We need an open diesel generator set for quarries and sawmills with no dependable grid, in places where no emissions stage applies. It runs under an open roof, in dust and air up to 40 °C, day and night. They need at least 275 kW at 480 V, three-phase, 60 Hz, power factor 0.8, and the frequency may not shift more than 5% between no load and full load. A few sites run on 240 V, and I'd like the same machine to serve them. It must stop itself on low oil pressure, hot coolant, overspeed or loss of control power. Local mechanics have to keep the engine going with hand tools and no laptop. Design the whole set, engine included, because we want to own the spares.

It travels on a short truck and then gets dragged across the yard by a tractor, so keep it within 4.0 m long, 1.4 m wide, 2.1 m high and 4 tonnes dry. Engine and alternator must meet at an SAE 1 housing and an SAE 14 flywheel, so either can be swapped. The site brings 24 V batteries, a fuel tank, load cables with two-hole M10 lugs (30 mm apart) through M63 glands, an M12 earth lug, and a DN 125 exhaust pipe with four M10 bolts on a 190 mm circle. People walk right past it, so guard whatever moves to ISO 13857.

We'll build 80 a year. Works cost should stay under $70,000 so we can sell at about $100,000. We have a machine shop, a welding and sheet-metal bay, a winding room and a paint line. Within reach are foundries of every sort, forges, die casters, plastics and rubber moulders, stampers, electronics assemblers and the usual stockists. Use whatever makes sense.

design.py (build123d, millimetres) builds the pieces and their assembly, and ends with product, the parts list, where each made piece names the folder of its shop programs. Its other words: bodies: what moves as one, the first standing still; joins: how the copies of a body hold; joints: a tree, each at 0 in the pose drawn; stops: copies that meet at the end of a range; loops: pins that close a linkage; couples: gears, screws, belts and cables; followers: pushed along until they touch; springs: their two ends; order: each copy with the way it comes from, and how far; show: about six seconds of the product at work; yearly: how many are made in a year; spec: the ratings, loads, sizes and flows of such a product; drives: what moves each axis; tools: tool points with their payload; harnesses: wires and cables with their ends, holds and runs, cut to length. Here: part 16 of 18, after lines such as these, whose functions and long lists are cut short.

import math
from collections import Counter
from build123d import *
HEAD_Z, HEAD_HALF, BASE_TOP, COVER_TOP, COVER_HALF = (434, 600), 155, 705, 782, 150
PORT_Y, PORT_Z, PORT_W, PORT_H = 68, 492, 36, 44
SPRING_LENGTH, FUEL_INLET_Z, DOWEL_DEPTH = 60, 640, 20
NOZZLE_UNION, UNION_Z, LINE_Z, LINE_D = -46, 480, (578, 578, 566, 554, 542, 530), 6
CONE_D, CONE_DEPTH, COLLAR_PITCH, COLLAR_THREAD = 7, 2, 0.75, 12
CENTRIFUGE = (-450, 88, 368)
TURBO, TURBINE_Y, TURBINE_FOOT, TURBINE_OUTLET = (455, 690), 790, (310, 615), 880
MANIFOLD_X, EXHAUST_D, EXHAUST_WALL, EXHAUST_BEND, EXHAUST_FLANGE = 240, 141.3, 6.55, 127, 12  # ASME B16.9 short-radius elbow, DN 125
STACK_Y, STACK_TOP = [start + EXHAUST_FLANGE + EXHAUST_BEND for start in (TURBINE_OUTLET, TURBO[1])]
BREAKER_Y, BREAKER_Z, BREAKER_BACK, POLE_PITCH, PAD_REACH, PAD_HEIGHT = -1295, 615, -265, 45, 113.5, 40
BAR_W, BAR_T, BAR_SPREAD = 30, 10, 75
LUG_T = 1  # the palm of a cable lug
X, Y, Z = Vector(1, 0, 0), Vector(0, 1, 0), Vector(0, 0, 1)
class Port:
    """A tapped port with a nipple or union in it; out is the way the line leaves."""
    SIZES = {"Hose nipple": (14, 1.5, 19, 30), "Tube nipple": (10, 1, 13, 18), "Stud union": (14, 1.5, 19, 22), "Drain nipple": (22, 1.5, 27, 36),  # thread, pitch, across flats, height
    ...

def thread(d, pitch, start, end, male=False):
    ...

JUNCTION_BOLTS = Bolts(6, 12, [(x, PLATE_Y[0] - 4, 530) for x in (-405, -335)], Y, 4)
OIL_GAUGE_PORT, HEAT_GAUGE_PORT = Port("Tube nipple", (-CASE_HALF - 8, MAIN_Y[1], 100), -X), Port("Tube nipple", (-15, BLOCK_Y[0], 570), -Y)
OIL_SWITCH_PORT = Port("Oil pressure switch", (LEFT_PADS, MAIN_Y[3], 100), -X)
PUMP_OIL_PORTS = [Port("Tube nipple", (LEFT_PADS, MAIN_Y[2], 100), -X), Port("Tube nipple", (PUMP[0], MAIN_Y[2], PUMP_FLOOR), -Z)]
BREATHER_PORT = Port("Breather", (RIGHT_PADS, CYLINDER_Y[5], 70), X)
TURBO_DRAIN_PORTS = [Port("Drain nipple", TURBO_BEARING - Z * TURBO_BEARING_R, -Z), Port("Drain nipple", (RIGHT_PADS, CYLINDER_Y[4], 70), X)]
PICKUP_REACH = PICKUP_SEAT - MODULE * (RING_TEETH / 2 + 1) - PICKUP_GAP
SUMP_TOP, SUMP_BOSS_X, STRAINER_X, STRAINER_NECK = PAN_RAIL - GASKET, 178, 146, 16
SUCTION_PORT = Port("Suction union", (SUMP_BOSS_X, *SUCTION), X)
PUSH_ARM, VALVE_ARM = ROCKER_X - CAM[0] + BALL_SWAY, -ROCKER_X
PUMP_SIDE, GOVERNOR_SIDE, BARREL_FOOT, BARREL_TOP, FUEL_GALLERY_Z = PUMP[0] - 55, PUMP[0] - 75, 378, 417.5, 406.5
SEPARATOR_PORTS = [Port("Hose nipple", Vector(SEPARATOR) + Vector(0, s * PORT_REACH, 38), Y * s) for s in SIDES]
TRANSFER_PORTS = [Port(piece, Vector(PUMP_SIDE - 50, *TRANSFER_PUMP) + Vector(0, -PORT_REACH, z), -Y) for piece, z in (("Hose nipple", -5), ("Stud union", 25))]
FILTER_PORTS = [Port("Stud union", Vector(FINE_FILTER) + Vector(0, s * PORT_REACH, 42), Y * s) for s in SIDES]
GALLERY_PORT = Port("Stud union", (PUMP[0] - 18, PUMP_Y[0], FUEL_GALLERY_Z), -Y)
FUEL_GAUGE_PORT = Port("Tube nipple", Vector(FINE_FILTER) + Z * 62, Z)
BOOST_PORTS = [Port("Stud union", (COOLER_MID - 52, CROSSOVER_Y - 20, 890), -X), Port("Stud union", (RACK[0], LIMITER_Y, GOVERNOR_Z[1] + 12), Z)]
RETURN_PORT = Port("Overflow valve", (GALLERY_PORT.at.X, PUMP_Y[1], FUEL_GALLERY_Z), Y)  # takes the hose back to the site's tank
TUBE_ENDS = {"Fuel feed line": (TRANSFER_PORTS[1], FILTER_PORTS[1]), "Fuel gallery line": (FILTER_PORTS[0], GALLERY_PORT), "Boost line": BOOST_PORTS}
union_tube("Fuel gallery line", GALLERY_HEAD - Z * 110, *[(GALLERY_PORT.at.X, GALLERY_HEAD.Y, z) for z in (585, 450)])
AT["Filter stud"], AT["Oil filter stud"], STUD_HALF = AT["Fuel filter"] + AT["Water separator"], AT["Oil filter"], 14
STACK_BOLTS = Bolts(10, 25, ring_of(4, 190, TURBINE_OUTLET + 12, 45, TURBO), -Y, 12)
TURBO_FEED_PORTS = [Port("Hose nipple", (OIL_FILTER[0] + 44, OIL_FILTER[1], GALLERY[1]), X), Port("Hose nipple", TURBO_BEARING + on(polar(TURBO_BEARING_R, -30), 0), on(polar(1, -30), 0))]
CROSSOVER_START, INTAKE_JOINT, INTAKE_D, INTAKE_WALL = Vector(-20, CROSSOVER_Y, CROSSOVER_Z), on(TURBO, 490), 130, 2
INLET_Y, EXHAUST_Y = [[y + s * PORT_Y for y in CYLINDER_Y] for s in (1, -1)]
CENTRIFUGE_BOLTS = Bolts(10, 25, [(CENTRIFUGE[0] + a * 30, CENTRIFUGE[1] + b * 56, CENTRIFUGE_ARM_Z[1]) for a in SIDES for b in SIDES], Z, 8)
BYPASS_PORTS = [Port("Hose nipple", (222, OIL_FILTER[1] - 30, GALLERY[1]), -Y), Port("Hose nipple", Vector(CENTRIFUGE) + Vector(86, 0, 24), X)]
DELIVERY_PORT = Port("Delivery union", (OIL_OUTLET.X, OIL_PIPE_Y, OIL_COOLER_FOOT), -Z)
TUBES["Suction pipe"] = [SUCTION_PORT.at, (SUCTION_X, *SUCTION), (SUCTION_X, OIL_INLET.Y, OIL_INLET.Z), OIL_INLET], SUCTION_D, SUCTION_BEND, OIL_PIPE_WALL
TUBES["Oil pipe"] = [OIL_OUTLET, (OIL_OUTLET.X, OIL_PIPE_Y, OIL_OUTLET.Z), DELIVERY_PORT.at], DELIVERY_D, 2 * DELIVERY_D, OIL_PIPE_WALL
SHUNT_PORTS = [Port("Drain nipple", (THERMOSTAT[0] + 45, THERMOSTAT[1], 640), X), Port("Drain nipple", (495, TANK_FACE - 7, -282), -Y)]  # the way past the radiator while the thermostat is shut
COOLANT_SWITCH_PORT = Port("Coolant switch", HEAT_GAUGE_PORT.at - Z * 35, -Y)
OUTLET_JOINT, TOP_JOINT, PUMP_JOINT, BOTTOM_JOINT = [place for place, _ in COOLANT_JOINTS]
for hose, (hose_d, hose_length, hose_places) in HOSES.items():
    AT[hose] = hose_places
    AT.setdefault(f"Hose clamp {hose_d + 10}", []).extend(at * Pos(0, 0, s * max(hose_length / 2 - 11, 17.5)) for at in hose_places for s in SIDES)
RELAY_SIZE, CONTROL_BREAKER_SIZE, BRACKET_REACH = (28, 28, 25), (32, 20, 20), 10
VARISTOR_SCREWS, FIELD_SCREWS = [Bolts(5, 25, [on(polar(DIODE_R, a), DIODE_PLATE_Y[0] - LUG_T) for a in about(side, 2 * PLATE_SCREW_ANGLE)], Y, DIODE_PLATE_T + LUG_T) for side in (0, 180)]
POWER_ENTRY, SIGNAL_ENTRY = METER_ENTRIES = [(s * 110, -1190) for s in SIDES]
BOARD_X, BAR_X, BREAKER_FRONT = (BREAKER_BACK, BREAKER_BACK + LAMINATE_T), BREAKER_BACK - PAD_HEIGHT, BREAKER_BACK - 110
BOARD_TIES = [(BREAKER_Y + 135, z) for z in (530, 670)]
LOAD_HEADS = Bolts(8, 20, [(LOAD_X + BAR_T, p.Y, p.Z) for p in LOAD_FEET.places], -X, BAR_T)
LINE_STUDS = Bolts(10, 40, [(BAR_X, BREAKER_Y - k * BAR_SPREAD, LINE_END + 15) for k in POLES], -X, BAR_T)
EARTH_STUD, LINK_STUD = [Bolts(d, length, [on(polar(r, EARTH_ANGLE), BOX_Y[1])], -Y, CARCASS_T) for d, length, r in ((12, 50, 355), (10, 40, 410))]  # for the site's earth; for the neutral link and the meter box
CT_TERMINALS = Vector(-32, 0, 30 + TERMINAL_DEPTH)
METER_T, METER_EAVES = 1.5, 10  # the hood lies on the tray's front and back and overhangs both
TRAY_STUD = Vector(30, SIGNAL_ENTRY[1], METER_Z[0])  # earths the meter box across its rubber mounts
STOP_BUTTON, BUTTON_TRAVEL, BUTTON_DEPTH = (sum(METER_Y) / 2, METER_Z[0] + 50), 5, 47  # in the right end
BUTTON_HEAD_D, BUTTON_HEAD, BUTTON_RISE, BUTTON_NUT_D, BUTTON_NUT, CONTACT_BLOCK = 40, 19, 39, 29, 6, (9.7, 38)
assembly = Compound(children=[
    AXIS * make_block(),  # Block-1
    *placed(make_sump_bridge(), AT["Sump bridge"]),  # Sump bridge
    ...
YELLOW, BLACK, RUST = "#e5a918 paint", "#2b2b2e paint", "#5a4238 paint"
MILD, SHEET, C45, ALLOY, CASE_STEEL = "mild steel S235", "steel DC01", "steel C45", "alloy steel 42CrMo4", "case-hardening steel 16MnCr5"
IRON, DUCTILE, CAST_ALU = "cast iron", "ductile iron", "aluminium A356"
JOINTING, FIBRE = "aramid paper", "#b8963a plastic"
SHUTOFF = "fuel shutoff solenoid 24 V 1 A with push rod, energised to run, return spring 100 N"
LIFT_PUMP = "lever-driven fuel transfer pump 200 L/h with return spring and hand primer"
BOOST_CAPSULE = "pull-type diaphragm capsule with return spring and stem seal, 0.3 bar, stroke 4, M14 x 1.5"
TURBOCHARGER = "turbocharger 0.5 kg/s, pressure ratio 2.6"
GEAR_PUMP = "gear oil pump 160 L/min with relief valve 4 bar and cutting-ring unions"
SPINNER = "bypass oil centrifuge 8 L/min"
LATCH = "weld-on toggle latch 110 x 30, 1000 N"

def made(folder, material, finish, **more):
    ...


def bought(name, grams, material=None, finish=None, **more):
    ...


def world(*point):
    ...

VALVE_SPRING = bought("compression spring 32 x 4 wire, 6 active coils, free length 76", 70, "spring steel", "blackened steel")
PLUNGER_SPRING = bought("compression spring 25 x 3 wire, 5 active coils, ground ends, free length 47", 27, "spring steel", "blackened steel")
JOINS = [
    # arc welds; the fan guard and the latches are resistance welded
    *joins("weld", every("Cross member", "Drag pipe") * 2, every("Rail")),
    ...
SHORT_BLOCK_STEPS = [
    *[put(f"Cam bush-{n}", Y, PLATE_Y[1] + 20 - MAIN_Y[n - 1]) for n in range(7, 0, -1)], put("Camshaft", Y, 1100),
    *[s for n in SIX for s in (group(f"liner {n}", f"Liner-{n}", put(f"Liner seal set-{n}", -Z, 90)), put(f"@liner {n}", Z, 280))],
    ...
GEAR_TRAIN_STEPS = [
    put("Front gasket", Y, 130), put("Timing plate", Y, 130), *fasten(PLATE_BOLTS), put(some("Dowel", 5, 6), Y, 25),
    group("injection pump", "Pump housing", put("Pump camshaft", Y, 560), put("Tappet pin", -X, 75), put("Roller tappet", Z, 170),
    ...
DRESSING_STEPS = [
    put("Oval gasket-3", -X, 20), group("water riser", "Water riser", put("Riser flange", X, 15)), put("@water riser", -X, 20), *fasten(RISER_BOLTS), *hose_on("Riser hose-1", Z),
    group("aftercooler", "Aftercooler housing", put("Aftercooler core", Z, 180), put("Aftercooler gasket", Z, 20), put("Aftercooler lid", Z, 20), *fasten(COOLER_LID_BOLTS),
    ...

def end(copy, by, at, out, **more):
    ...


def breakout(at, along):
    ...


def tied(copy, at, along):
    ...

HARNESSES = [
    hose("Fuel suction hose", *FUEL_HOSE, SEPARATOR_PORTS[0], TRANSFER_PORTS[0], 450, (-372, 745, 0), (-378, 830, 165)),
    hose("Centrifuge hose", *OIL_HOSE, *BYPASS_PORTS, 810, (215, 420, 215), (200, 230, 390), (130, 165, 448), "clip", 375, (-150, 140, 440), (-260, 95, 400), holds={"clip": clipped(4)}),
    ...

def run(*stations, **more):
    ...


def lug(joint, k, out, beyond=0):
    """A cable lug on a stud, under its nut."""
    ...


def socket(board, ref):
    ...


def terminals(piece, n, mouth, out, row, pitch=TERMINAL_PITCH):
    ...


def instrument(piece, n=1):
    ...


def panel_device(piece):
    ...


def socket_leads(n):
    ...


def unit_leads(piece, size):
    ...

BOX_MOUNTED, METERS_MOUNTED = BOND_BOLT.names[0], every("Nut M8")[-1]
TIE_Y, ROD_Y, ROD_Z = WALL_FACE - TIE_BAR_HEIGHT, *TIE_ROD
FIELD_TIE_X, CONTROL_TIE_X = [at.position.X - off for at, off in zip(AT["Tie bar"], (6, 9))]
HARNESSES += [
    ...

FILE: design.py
    {"name": "Meter leads", "after": METERS_MOUNTED,
     "ends": {"regulator": socket("Regulator board", "J3"), "volts": instrument("Meter", 2), "hertz": instrument("Meter", 3), "trimmer": panel_device("Voltage trimmer")},
     "holds": {f"t{n}": tied("Tie rod-1", (x, ROD_Y, ROD_Z + 7), X) for n, x in enumerate((-50, 85))},
     "runs": [run("regulator", 405, (-115, -1120, 710), (POWER_ENTRY[0] + 6, POWER_ENTRY[1], 780), (POWER_ENTRY[0] + 6, POWER_ENTRY[1], 830), (-85, ROD_Y + 22, ROD_Z), "t0", cover="sleeve"), run("t0", 95, "volts"), run("t0", 138, "t1", 95, "hertz"), run("t1", 140, (112, ROD_Y - 16, ROD_Z + 4), "trimmer")],
     "wires": [["TRIM", "regulator.1", "trimmer.1", "1 mm2 violet 600 V", 0.001], ["COM", "regulator.2", "trimmer.2", "1 mm2 violet 600 V", 0.001],
               *[[net, f"{first}.{pin}", f"{last}.{n}", "1 mm2 black 600 V", 0.02] for n, net in enumerate("UV", 1) for first, pin, last in (("regulator", n + 2, "volts"), ("volts", n, "hertz"))]]},
    {"name": "Current leads", "after": LOAD_HEADS.names[-1],
     "ends": {"board": {**socket("Shutdown board", "J3"), "after": METERS_MOUNTED}, "amps": {**instrument("Meter", 1), "after": METERS_MOUNTED},
              **{f"ct{n}": terminals("Current transformer", n, CT_TERMINALS, Z, Y) for n in (1, 2, 3)}},
     "holds": {**{f"b{n}": breakout((-342, BREAKER_Y + (n - 2) * BAR_SPREAD + 35, 465), Y) for n in (2, 3)}, **{f"t{n}": tied("Breaker board-1", (BOARD_X[0] - 5, *p), Z) for n, p in enumerate(BOARD_TIES)},
               "fork": breakout((POWER_ENTRY[0] - 15, POWER_ENTRY[1], 910), Z)},
     "runs": [run("ct1", 130, "b2", 80, "b3", 110, "t0"), run("ct2", 52, "b2"), run("ct3", 52, "b3"),
              run("t0", 143, "t1", 400, (-255, -1165, 765), (-160, -1185, 750), (POWER_ENTRY[0] - 6, POWER_ENTRY[1], 785), (POWER_ENTRY[0] - 6, POWER_ENTRY[1], 830), "fork", cover="sleeve"), run("fork", 150, "amps"), run("fork", 130, "board")],
     "wires": [[net, first, last, f"2.5 mm2 {colour} 600 V", 3.8] for net, first, last, colour in (
         ("CT1", "ct1.1", "board.1", "brown"), ("AMMETER", "ct2.1", "amps.1", "black"), ("CT2", "amps.2", "board.2", "black"), ("CT3", "ct3.1", "board.3", "grey"),
         ("0V", "ct1.2", "ct2.2", "blue"), ("0V", "ct2.2", "ct3.2", "blue"), ("0V", "ct3.2", "board.4", "blue"))]},
    {"name": "Control loom", "after": BOX_MOUNTED,
     "ends": {"socket": socket_leads(1), "board": {**socket("Shutdown board", "J1"), "fitted_in_place": True, "after": METERS_MOUNTED}, "earth": lug(LINK_STUD, 0, X, BAR_T + LUG_T / 2),
              "tray": end("Tray stud-1", "ring M6", TRAY_STUD + Z * METER_T, X, row=list(Z), after=METERS_MOUNTED)},
     "holds": {**{f"t{n}": tied("Tie bar-2", (CONTROL_TIE_X, TIE_Y, z), Z) for n, z in enumerate((345, 465, 585, 705))}, "fork": breakout((*SIGNAL_ENTRY, 850), Z)},
     "runs": [run("socket", 150, "t0"), run("earth", 90, (325, -1064, 296), "t0"), run("t0", 122, "t1", 122, "t2", 122, "t3", 375, (250, -1120, 745), (*SIGNAL_ENTRY, 780), "fork", cover="sleeve"), run("fork", 105, "board"), run("fork", 80, "tray")],
     "wires": [["PE", "earth.1", "tray.1", "2.5 mm2 green-yellow", 0], *[[net, f"socket.{n}", f"board.{n}", wire, amps] for n, (net, wire, amps) in enumerate((
         ("+24V", "2.5 mm2 red", 3), ("0V", "2.5 mm2 black", 3), ("CRANK", "1.5 mm2 white", 0.5), ("RUN", "1.5 mm2 orange", 1), ("0V", "1.5 mm2 black", 1),
         ("SPEED+", "1 mm2 blue", 0.01), ("SPEED-", "1 mm2 grey", 0.01), ("FAULT", "1 mm2 brown", 0.05)), 1)]]},
    {"name": "Panel leads", "after": "Stop button contacts-1",
     "ends": {"board": socket("Shutdown board", "J2"), "switch": panel_device("Start switch"), "hours": instrument("Hour meter"),
              **{name: terminals("Stop button contacts", 1, Vector(0, s * CONTACT_BLOCK[1] / 2, 8 - BUTTON_DEPTH), Y * s, Z) for name, s in (("feed", 1), ("stop", -1))}},
     "holds": {f"t{n}": tied("Tie rod-1", (x, ROD_Y, ROD_Z - 7), -X) for n, x in enumerate((130, 25, -80))},
     "runs": [run("board", 185, "t0", 108, "t1", 108, "t2", 110, "hours"), run("t0", 135, (150, -1200, 890), "feed"), run("t0", 95, "stop"), run("t0", 100, "switch")],
     "wires": [[net, first, last, f"1 mm2 {colour}", amps] for net, first, last, colour, amps in (
         ("FUSED", "board.1", "feed.1", "red", 1.5), ("SAFE", "stop.1", "switch.1", "red", 1.5), ("ON", "switch.2", "board.2", "orange", 1.5), ("READY", "board.3", "switch.3", "yellow", 0.5),
         ("CRANK", "switch.4", "board.4", "white", 0.5), ("HOURS", "board.5", "hours.1", "violet", 0.01), ("0V", "board.6", "hours.2", "black", 0.01))]},
    {"name": "Junction leads", "after": JUNCTION_BOLTS.names[-1],
     "ends": {"socket": socket_leads(2), "relay": unit_leads("Start relay", RELAY_SIZE), "breaker": unit_leads("Control breaker", CONTROL_BREAKER_SIZE)},
     "runs": [run("socket", 65, "relay"), run("socket", 85, "breaker")],
     "wires": [["B+", "socket.1", "breaker.1", "2.5 mm2 red", 3], ["+24V", "breaker.2", "socket.4", "2.5 mm2 red", 3], ["+24V", "socket.4", "relay.1", "2.5 mm2 red", 10], ["PULL", "relay.2", "socket.3", "2.5 mm2 white", 10],
               ["CRANK", "socket.6", "relay.3", "1.5 mm2 white", 0.5], ["0V", "socket.2", "relay.4", "2.5 mm2 black", 3], ["0V", "relay.4", "socket.5", "2.5 mm2 black", 3]]},
]
BRIGHT = (VARISTOR_SCREWS, FIELD_SCREWS, LINE_STUDS, EARTH_STUD, LINK_STUD)  # terminals are left unpainted
RATED_TORQUE, FIRING_LOAD = 1750, 190000  # N m at 1,800 rpm; N on a piston at 130 bar
CRANKING = 60
FLOWS = [{"of": medium, "bar": bar, "in": world(first), "out": world(last), "bore": clear} for medium, bar, first, last, clear in (
    ("diesel", 2, TRANSFER_PORTS[0].at, RETURN_PORT.at, 4),
    ("oil", 4, SUCTION_PORT.at, OIL_GAUGE_PORT.at, 2),
    ("coolant", 1, PUMP_JOINT, TOP_JOINT, 10),
    ("air", 1.6, INTAKE_JOINT, (-HEAD_HALF, INLET_Y[0], PORT_Z), 4),
    ("exhaust gas", 1.5, (HEAD_HALF, EXHAUST_Y[0], PORT_Z), (TURBO[0], STACK_Y, STACK_TOP - EXHAUST_FLANGE), 20))]

product = {
    "name": "Open diesel generator set, 305 kW",
    "yearly": 80,
    "pieces": {
        "Block": made("block", IRON, YELLOW),
        "Sump bridge": made("sump_bridge", MILD, "steel"),
        "Dowel": {"bought": "ISO2338 10x20"},
        "Cooling jet": bought("piston cooling jet 2 mm with banjo bolt M10 x 1 and check valve", 45, "steel", "steel", threads=[thread(10, 1, (0, 0, 0), (0, 0, 9), True)]),
        "Liner": made("liner", IRON, "cast iron"),
        "Liner seal set": bought("set of two liner O-rings 145.6 x 4", 22, "rubber FKM", "black rubber"),
        "Main cap": made("main_cap", DUCTILE, "cast iron"),
        "Main shell": bought("bimetal main bearing half shell 120 x 128 x 40", 240, "steel", "bronze"),
        "Thrust shell": bought("flanged bimetal main bearing half shell 120 x 128 x 49.8", 420, "steel", "bronze"),
        "Crankshaft": made("crankshaft", ALLOY, "ground steel"),
        "Rod shell": bought("bimetal big end half shell 90 x 95 x 50", 140, "steel", "bronze"),
        "Small end bush": bought("wrapped bronze bush 50 x 55 x 44", 150, "bronze"),
        "Connecting rod": made("connecting_rod", ALLOY, "steel"),
        "Rod cap": made("rod_cap", ALLOY, "steel"),
        "Piston": made("piston", "aluminium 2618", "aluminium"),
        "Wrist pin": made("wrist_pin", CASE_STEEL, "ground steel"),
        "Piston ring set": bought("set of three split piston rings 137 x 3", 140, "spring steel", "blackened steel", flexible=True),
        "Pin circlip": bought("internal circlip DIN 472 50 x 2", 8, "spring steel", "blackened steel", flexible=True),
        "Flywheel": made("flywheel", IRON, "cast iron"),
        "Ring gear": made("ring_gear", C45, "steel"),
        "Flywheel housing": made("flywheel_housing", IRON, YELLOW),
        "Speed pickup": bought("magnetic speed pickup M16 x 1.5", 90, "stainless steel", threads=[thread(16, 1.5, (0, 0, 0), (0, 0, -PICKUP_REACH), True)]),
        "Rear seal": bought("shaft seal 150 x 180 x 15 FKM", 190, "rubber FKM", "black rubber"),
        "Front seal": bought("shaft seal 80 x 100 x 10 FKM", 50, "rubber FKM", "black rubber"),
        "Sump": made("sump", CAST_ALU, YELLOW),
        "Drain plug": bought("hexagon screw plug M24 x 1.5", 95, "mild steel S235", YELLOW, threads=[thread(24, 1.5, (0, 0, 0), (0, 0, -14), True)]),
        "Timing plate": made("timing_plate", MILD, YELLOW),
        "Timing cover": made("timing_cover", CAST_ALU, YELLOW),
        "Crank key": bought("parallel key DIN 6885 A 12 x 8 x 28", 19, finish="steel"),
        "Gear key": bought("parallel key DIN 6885 A 8 x 7 x 25", 10, finish="steel"),
        "Idler bush": bought("wrapped bronze bush 40 x 44 x 30", 65, "bronze"),
        "Crank gear": made("crank_gear", CASE_STEEL, "steel"),
        "Cam gear": made("cam_gear", CASE_STEEL, "steel"),
        "Drive gear": made("drive_gear", CASE_STEEL, "steel"),
        "Idler gear": made("idler_gear", CASE_STEEL, "steel"),
        "Idler stub": made("idler_stub", C45, "ground steel"),
        "Idler spacer": made("idler_spacer", C45, "steel"),
        "Bridge dowel": bought("set of twelve dowel pins ISO 2338 10 m6 x 80", 590, "steel", "steel"),
        "Cam bush": bought("bimetal camshaft bush 72 x 78 x 36", 200, "steel", "bronze"),
        "Camshaft": made("camshaft", ALLOY, "ground steel"),
        "Lifter": made("lifter", CASE_STEEL, "ground steel"),
        "Pushrod": made("pushrod", C45, "steel"),
        "Spacer plate": made("spacer_plate", MILD, YELLOW),
        "Spacer gasket": made("spacer_gasket", "copper", "copper"),
        "Ferrule set": bought("set of head joint ferrules, twelve 11 x 16 x 10.6 and six 7 x 12 x 10.6", 34, "rubber FKM", "black rubber"),
        "Seat insert set": bought("set of 24 hard alloy valve seat inserts 48 x 38 x 6.5, 45 degrees", 620, "steel", "ground steel"),
        "Head gasket": made("head_gasket", "copper", "copper"),
        "Cylinder head": made("cylinder_head", IRON, YELLOW),
        "Lifting eye": made("lifting_eye", "structural steel S355", YELLOW),
        "Valve": made("valve", "stainless steel 420", "ground steel"),
        "Spring retainer": bought("valve spring retainer 32 with two collets for a groove 7.5 x 10", 30, "steel", "blackened steel"),
        "Valve bridge": made("valve_bridge", C45, "steel"),
        "Rocker": made("rocker", C45, "steel", threads=[thread(10, 1.5, (-PUSH_ARM, 0, 26), (-PUSH_ARM, 0, 8))]),
        "Lash screw": bought("ball-ended adjusting screw M10 x 42 with lock nut", 35, finish="blackened steel", threads=[thread(10, 1.5, (0, 0, 8), (0, 0, 26), True)]),
        "Rocker shaft": made("rocker_shaft", C45, "ground steel"),
        "Rocker stand": made("rocker_stand", C45, "steel"),
        "Rocker base": made("rocker_base", CAST_ALU, YELLOW),
        "Valve cover": made("valve_cover", CAST_ALU, YELLOW),
        "Valve spring": VALVE_SPRING,
        "Valve spring at full lift": VALVE_SPRING,
        "Hose nipple": bought("crimp hose nipple M14 x 1.5", 45, "mild steel S235", YELLOW, threads=[thread(14, 1.5, (0, 0, 0), (0, 0, -Port.DEPTH), True)]),
        "Tube nipple": bought("tube nipple M10 x 1", 17, "mild steel S235", YELLOW, threads=[thread(10, 1, (0, 0, 0), (0, 0, -Port.DEPTH), True)]),
        "Stud union": bought("straight stud union M14 x 1.5 for 8 mm tube", 35, "mild steel S235", YELLOW, threads=[thread(14, 1.5, (0, 0, 0), (0, 0, -Port.DEPTH), True), thread(14, 1.5, (0, 0, 9), (0, 0, 22), True)]),
        "Pump housing": made("pump_housing", IRON, YELLOW),
        "Pump side cover": made("pump_side_cover", MILD, YELLOW),
        "Pump camshaft": made("pump_camshaft", CASE_STEEL, "ground steel"),
        "Plunger spring seat": made("plunger_spring_seat", ALLOY, "steel"),
        "Plunger spring": PLUNGER_SPRING,
        "Plunger spring at part lift": PLUNGER_SPRING,
        "Plunger": made("plunger", "bearing steel 100Cr6", "ground steel"),
        "Roller tappet": bought("injection pump roller tappet 30 with spring cup and graded crowned pad, roller 22 x 18", 135, "steel", "ground steel"),
        "Tappet pin": bought("hardened dowel pin 12 x 70", 62, finish="steel"),
        "Barrel pin": bought("hardened eccentric locating pin 8, tip 4, offset 1.2, hexagon head", 19, "steel", YELLOW),
        "Pump stay": made("pump_stay", MILD, YELLOW),
        "Line clamp": bought("tube clamp for three 6 mm lines at 12", 9, "PA6-GF30", YELLOW),
        "Pump barrel": made("pump_barrel", "bearing steel 100Cr6", "ground steel"),
        "Delivery valve": bought("delivery valve in holder M36 x 1.5, cone union M14 x 1.5", 280, finish=YELLOW, threads=[thread(36, 1.5, (0, 0, 0), (0, 0, 19), True), thread(14, 1.5, (0, 0, 47.5), (0, 0, UNION_Z - BARREL_TOP), True)]),
        "Nozzle": bought("fuel injection nozzle 17 mm with flanged holder and copper sealing washer, cone union M14 x 1.5", 640, finish="blackened steel", threads=[thread(14, 1.5, (NOZZLE_UNION, 0, FUEL_INLET_Z), (NOZZLE_UNION + 15, 0, FUEL_INLET_Z), True)]),
        "Fuel line one": made("fuel_line_one", MILD, YELLOW),
        "Fuel line two": made("fuel_line_two", MILD, YELLOW),
        "Fuel line three": made("fuel_line_three", MILD, YELLOW),
        "Fuel line four": made("fuel_line_four", MILD, YELLOW),
        "Fuel line five": made("fuel_line_five", MILD, YELLOW),
        "Fuel line six": made("fuel_line_six", MILD, YELLOW),
        "Union nut": bought("union nut M14 x 1.5 with collar M6 x 0.75 for a coned high-pressure line", 22, finish=YELLOW, threads=[thread(14, 1.5, (0, 0, -11), (0, 0, 0)), thread(LINE_D, COLLAR_PITCH, (0, 0, 1), (0, 0, 8))]),
        "Tube nut": bought("union nut M14 x 1.5 with cutting ring for 8 mm tube", 20, finish=YELLOW, threads=[thread(14, 1.5, (0, 0, -11), (0, 0, 0))]),
        "Fuel feed line": made("fuel_feed_line", MILD, YELLOW),
        "Fuel gallery line": made("fuel_gallery_line", MILD, YELLOW),
        "Boost line": made("boost_line", MILD, YELLOW),
        "Line grommet": bought("rubber grommet 6 x 22 x 8", 5, "rubber NBR", "black rubber"),
        "Governor housing": made("governor_housing", CAST_ALU, YELLOW),
        "Governor cover": made("governor_cover", MILD, YELLOW),
        "Speed lever": made("speed_lever", MILD, YELLOW),
        "Speed shaft": made("speed_shaft", MILD, "steel"),
        "Stop solenoid": bought(SHUTOFF, 900, finish=YELLOW),
        "Stop rod": bought(SHUTOFF, 200, finish="steel"),
        "Weight carrier": made("weight_carrier", C45, "steel"),
        "Flyweight": made("flyweight", C45, "steel"),
        "Governor pin": {"bought": "ISO2338 5x45"},
        "Governor sleeve": made("governor_sleeve", CASE_STEEL, "ground steel"),
        "Governor lever": made("governor_lever", C45, "steel"),
        "Needle bush": bought("drawn cup needle roller bush HK 0810, 8 x 12 x 10", 3, "steel", "steel"),
        "Fulcrum pin": made("fulcrum_pin", C45, "steel"),
        "Rack link": made("rack_link", MILD, "blackened steel"),
        "Link pin": made("link_pin", C45, "steel"),
        "Fuel rack": made("fuel_rack", ALLOY, "ground steel"),
        "Speed arm": made("speed_arm", C45, "steel"),
        "Cross pin": {"bought": "ISO2338 4x24"},
        "Governor spring": bought("extension spring with hooks 13 x 1.4 wire, 16 active coils, free length 68.5", 8, "spring steel", "blackened steel"),
        "Speed shaft seal": {"bought": "ORING 9x1.8", "material": "rubber NBR"},
        "Fuel limiter": bought(BOOST_CAPSULE, 130, "aluminium A380", threads=[thread(14, 1.5, (0, 0, 0), (0, 0, 10), True)]),
        "Limiter pin": bought(BOOST_CAPSULE, 25, finish="steel"),
        "Transfer lever": bought(LIFT_PUMP, 25, finish="steel"),
        "Overflow valve": bought("fuel overflow valve 2 bar with hose tail, M14 x 1.5", 60, MILD, YELLOW, threads=[thread(14, 1.5, (0, 0, 0), (0, 0, -Port.DEPTH), True)]),
        "Drain nipple": bought("crimp hose nipple M22 x 1.5", 105, MILD, YELLOW, threads=[thread(22, 1.5, (0, 0, 0), (0, 0, -Port.DEPTH), True)]),
        "Breather": bought("crankcase breather with mesh element, M22 x 1.5", 320, SHEET, YELLOW, threads=[thread(22, 1.5, (0, 0, 0), (0, 0, -Port.DEPTH), True)]),
        "Oil pressure switch": bought("oil pressure switch 1.4 bar, 24 V 1 A, M10 x 1", 70, finish="zinc steel", threads=[thread(10, 1, (0, 0, 0), (0, 0, -Port.DEPTH), True)]),
        "Filter stud": bought("threaded filter nipple M24 x 1.5", 75, MILD, "steel", threads=[thread(24, 1.5, (0, 0, -STUD_HALF), (0, 0, STUD_HALF), True)]),
        "Oil filter stud": bought("threaded filter nipple M30 x 2", 80, MILD, "steel", threads=[thread(30, 2, (0, 0, -STUD_HALF), (0, 0, STUD_HALF), True)]),
        "Strainer": bought("oil suction strainer 70 x 130, 1 mm gauze, M56 x 1.5", 340, "stainless steel 304", threads=[thread(SUCTION_PORT.d, 1.5, (0, 0, 0), (0, 0, -STRAINER_NECK), True)]),
        "Suction union": bought("cutting-ring stud union M56 x 1.5 for 45 mm tube", 440, MILD, YELLOW, threads=[thread(SUCTION_PORT.d, 1.5, (0, 0, 0), (0, 0, -Port.DEPTH), True)]),
        "Delivery union": bought("cutting-ring stud union M36 x 1.5 for 28 mm tube", 200, MILD, YELLOW, threads=[thread(36, 1.5, (0, 0, 0), (0, 0, -Port.DEPTH), True)]),
        "Dipstick": bought("oil dipstick 250 with a push-in stopper", 60, "spring steel", YELLOW),
        "Core plug": bought("cup plug DIN 443 20", 5, SHEET, YELLOW),
        "Cover gasket": made("cover_gasket", JOINTING, FIBRE),
        "Front gasket": made("front_gasket", JOINTING, FIBRE),
        "Rear gasket": made("rear_gasket", JOINTING, FIBRE),
        "Sump gasket": made("sump_gasket", JOINTING, FIBRE),
        "Timing gasket": made("timing_gasket", JOINTING, FIBRE),
        "Base gasket": made("base_gasket", JOINTING, FIBRE),
        "Pump flange gasket": made("pump_flange_gasket", JOINTING, FIBRE),
        "Pump side gasket": made("pump_side_gasket", JOINTING, FIBRE),
        "Governor gasket": made("governor_gasket", JOINTING, FIBRE),
        "Governor cover gasket": made("governor_cover_gasket", JOINTING, FIBRE),
        "Water port gasket": made("water_port_gasket", JOINTING, FIBRE),
        "Oil port gasket": made("oil_port_gasket", JOINTING, FIBRE),
        "Round gasket": made("round_gasket", JOINTING, FIBRE),
        "Pumps gasket": made("pumps_gasket", JOINTING, FIBRE),
        "Transfer pump": bought(LIFT_PUMP, 1400, "aluminium A380", YELLOW, threads=[t for port in TRANSFER_PORTS for t in port.threads()]),
        "Filter head": made("filter_head", CAST_ALU, YELLOW),
        "Fuel filter": bought("spin-on fuel filter 96 x 285, M24 x 1.5", 1100, finish=YELLOW, threads=[thread(24, 1.5, (0, 0, 0), (0, 0, -20))]),
        "Oil filter": bought("spin-on oil filter 136 x 300, M30 x 2", 2200, finish=YELLOW, threads=[thread(30, 2, (0, 0, 0), (0, 0, -20))]),
        "Water separator": bought("spin-on water separator 80 x 232 with bowl, M24 x 1.5", 750, finish=YELLOW, threads=[thread(24, 1.5, (0, 0, 0), (0, 0, -20))]),
        "Separator bowl": bought("spin-on water separator 80 x 232 with bowl, M24 x 1.5", 120, "PA6", "#8c2a1e plastic"),
        "Separator head": made("separator_head", CAST_ALU, YELLOW),
        "Aftercooler housing": made("aftercooler_housing", CAST_ALU, YELLOW),
        "Aftercooler core": bought("water-cooled charge air core 998 x 93 x 133 with top flange and sockets 46", 14000, "copper"),
        "Aftercooler lid": made("aftercooler_lid", CAST_ALU, YELLOW),
        "Crossover pipe": made("crossover_pipe", MILD, YELLOW),
        "Exhaust manifold": made("exhaust_manifold", DUCTILE, RUST),
        "Rear manifold": made("rear_manifold", DUCTILE, RUST),
        "Manifold ring": bought("split exhaust sealing ring 84 x 3", 16, "stainless spring steel 301", "steel", flexible=True),
        "Core connector": bought("plug-in coolant connector 46 x 50, steel tube with moulded-on sealing beads", 70, "rubber EPDM", "black rubber"),
        "Turbine housing": bought(TURBOCHARGER, 17000, "ductile iron", RUST, threads=STACK_BOLTS.threads() + TURBO_FEED_PORTS[1].threads() + TURBO_DRAIN_PORTS[0].threads()),
        "Compressor housing": bought(TURBOCHARGER, 4500, "aluminium A356", YELLOW),
        "Turbo rotor": bought(TURBOCHARGER, 1300, "steel", "steel"),
        "Exhaust elbow": bought("butt-weld elbow ASME B16.9, DN 125, short radius, schedule 40", 4400, MILD, RUST),
        "Exhaust flange": made("exhaust_flange", MILD, RUST),
        "Manifold gasket": made("manifold_gasket", "copper", "copper"),
        "Inlet gasket": made("inlet_gasket", JOINTING, FIBRE),
        "Aftercooler gasket": made("aftercooler_gasket", JOINTING, FIBRE),
        "Oval gasket": made("oval_gasket", JOINTING, FIBRE),
        "Thermostat gasket": made("thermostat_gasket", JOINTING, FIBRE),
        "Outlet gasket": made("outlet_gasket", JOINTING, FIBRE),
        "Tank gasket": made("tank_gasket", "rubber EPDM", "black rubber"),
        "Coolant switch": bought("coolant temperature switch, closes at 103 C, 24 V 1 A, M14 x 1.5", 60, finish="brass", threads=[thread(14, 1.5, (0, 0, 0), (0, 0, -Port.DEPTH), True)]),
        "Cleaner shell": made("cleaner_shell", SHEET, YELLOW),
        "Cleaner back": made("cleaner_back", SHEET, YELLOW),
        "Intake pipe": made("intake_pipe", MILD, YELLOW),
        "Cleaner shelf": made("cleaner_shelf", MILD, YELLOW),
        "Air element": bought("dry panel air filter element 463 x 451 x 220", 5200, "paper", "#d9cfb4 plastic"),
        "Cleaner lid": made("cleaner_lid", SHEET, YELLOW),
        "Latch base": bought(LATCH, 40, SHEET, YELLOW),
        "Latch lever": bought(LATCH, 70, SHEET, YELLOW),
        "Latch catch": bought("weld-on catch plate for toggle latch", 15, SHEET, YELLOW),
        "Centrifuge plate": made("centrifuge_plate", MILD, YELLOW),
        "Centrifuge arm": made("centrifuge_arm", MILD, YELLOW),
        "Centrifuge seat": made("centrifuge_seat", MILD, YELLOW),
        "Centrifuge body": bought(SPINNER, 3600, "aluminium A380", "aluminium", threads=CENTRIFUGE_BOLTS.threads(Pos(*CENTRIFUGE)) + BYPASS_PORTS[1].threads(Pos(*CENTRIFUGE))),
        "Centrifuge cover": bought(SPINNER, 1900, finish="black paint"),
        "Centrifuge band": bought(SPINNER, 250, "stainless steel 304", "stainless steel"),
        "Centrifuge drain": made("centrifuge_drain", MILD, YELLOW),
        "Oil filler": made("oil_filler", MILD, YELLOW),
        "Filler cap": bought("expanding oil filler plug 31 with T handle", 90, "rubber NBR", YELLOW),
        "Oil pump": bought(GEAR_PUMP, 10000, "cast iron", YELLOW),
        "Oil pump shaft": bought(GEAR_PUMP, 1000, "steel", "ground steel"),
        "Suction pipe": made("suction_pipe", MILD, YELLOW),
        "Oil pipe": made("oil_pipe", MILD, YELLOW),
        "Oil cooler housing": made("oil_cooler_housing", CAST_ALU, YELLOW),
        "Oil cooler bundle": bought("oil cooler tube bundle 110 x 540", 7000, "copper"),
        "Oil cooler end": made("oil_cooler_end", MILD, YELLOW),
        "Water pump housing": made("water_pump_housing", CAST_ALU, YELLOW),
        "Pump bearing outer": {"bought": "BEARING 6206"},
        "Pump bearing inner": {"bought": "BEARING 6206"},
        "Pump seal": bought("pressure shaft seal 30 x 45 x 8 with PTFE lip, for coolant and oil", 20, "rubber FKM", "black rubber"),
        "Bundle seal set": bought("set of two O-rings, 104.4 x 3.5 and 100.4 x 3.5", 12, "rubber FKM", "black rubber"),
        "Water pump shaft": made("water_pump_shaft", "stainless steel 420", "ground steel"),
        "Impeller": made("impeller", "phosphor bronze", "bronze"),
        "Water pump cover": made("water_pump_cover", CAST_ALU, YELLOW),
        "Water elbow": made("water_elbow", CAST_ALU, YELLOW),
        "Water riser": made("water_riser", MILD, YELLOW),
        "Riser flange": made("riser_flange", MILD, YELLOW),
        "Thermostat housing": made("thermostat_housing", CAST_ALU, YELLOW),
        "Thermostat": bought("wax thermostat 68 mm, opens at 82 C", 180, "brass C260", "brass"),
        "Water outlet": made("water_outlet", CAST_ALU, YELLOW),
        "Top pipe": made("top_pipe", MILD, YELLOW),
        "Bottom pipe": made("bottom_pipe", MILD, YELLOW),
        "Coolant hose": bought("coolant hose 60 x 70 x 64", 80, "rubber EPDM", YELLOW),
        "Riser hose": bought("coolant hose 50 x 60 x 64", 65, "rubber EPDM", YELLOW),
        "Return hose": bought("coolant hose 50 x 60 x 218", 220, "rubber EPDM", YELLOW),
        "Charge hose": bought("charge air hose 90 x 100 x 50", 90, "silicone", YELLOW),
        "Intake hose": bought("air intake hose 130 x 140 x 64", 160, "rubber EPDM", YELLOW),
        "Hose clamp 60": bought("worm-drive hose clip 50-70", 28, "stainless steel 304", YELLOW),
        "Hose clamp 70": bought("worm-drive hose clip 60-80", 30, "stainless steel 304", YELLOW),
        "Hose clamp 100": bought("T-bolt hose clip 95-103, band 14", 55, "stainless steel 304", YELLOW),  # it sits behind the bead
        "Hose clamp 140": bought("worm-drive hose clip 130-150", 48, "stainless steel 304", YELLOW),
        "Top tank": made("top_tank", CAST_ALU, YELLOW),
        "Radiator cap": bought("radiator pressure cap 0.5 bar, M48 x 2", 160, finish="zinc steel", threads=[thread(48, 2, (0, 0, 0), (0, 0, -14), True)]),
        "Tank plug": bought("socket screw plug M48 x 2", 260, finish="blackened steel", threads=[thread(48, 2, (0, 0, 0), (0, 0, -14), True)]),
        "Bottom tank": made("bottom_tank", CAST_ALU, YELLOW),
        "Radiator core": bought("bolt-on radiator core 1000 x 1075 x 120, brass tubes and copper fins", 88000, "copper", "#2a2724 paint"),
        "Radiator column": made("radiator_column", MILD, YELLOW),
        "Shroud": made("shroud", SHEET, YELLOW),
        "Shroud ring": made("shroud_ring", SHEET, YELLOW),
        "Guard flange": made("guard_flange", MILD, YELLOW),
        "Guard spoke": made("guard_spoke", MILD, YELLOW),
        "Guard ring A": made("guard_ring_a", MILD, YELLOW),
        "Guard ring B": made("guard_ring_b", MILD, YELLOW),
        "Guard ring C": made("guard_ring_c", MILD, YELLOW),
        "Guard ring D": made("guard_ring_d", MILD, YELLOW),
        "Guard ring E": made("guard_ring_e", MILD, YELLOW),
        "Guard ring F": made("guard_ring_f", MILD, YELLOW),
        "Guard ring G": made("guard_ring_g", MILD, YELLOW),
        "Guard ring H": made("guard_ring_h", MILD, YELLOW),
        "Guard ring I": made("guard_ring_i", MILD, YELLOW),
        "Guard ring J": made("guard_ring_j", MILD, YELLOW),
        "Stay rod": made("stay_rod", MILD, YELLOW),
        "Stay plate": made("stay_plate", MILD, YELLOW),
        "Fan belt": bought("V-belt B, 17 x 11, inside length 1380", 270, "rubber CR", "black rubber"),
        "Charger belt": bought("V-belt B, 17 x 11, inside length 1280", 250, "rubber CR", "black rubber"),
        "Damper": bought("viscous torsional damper 330 x 40", 21000, "steel", YELLOW),
        "Crank pulley": made("crank_pulley", IRON, YELLOW),
        "Fan spindle": made("fan_spindle", C45, YELLOW),
        "Fan hub": made("fan_hub", IRON, YELLOW),
        "Fan bearing outer": {"bought": "BEARING 6208"},
        "Fan bearing inner": {"bought": "BEARING 6208"},
        "Fan spacer": made("fan_spacer", MILD, "steel"),
        "Fan washer": bought("heavy washer 17.5 x 50 x 6", 80, finish="zinc steel"),
        "Fan": bought("steel pusher fan 940, eight blades, pilot 80", 17000, "steel", "#3a2c28 paint"),
        "Belt guard screen": made("belt_guard_screen", SHEET, YELLOW),
        "Belt guard hood": made("belt_guard_hood", SHEET, YELLOW),
        "Belt guard floor": made("belt_guard_floor", SHEET, YELLOW),
        "Belt guard door": made("belt_guard_door", MILD, YELLOW),
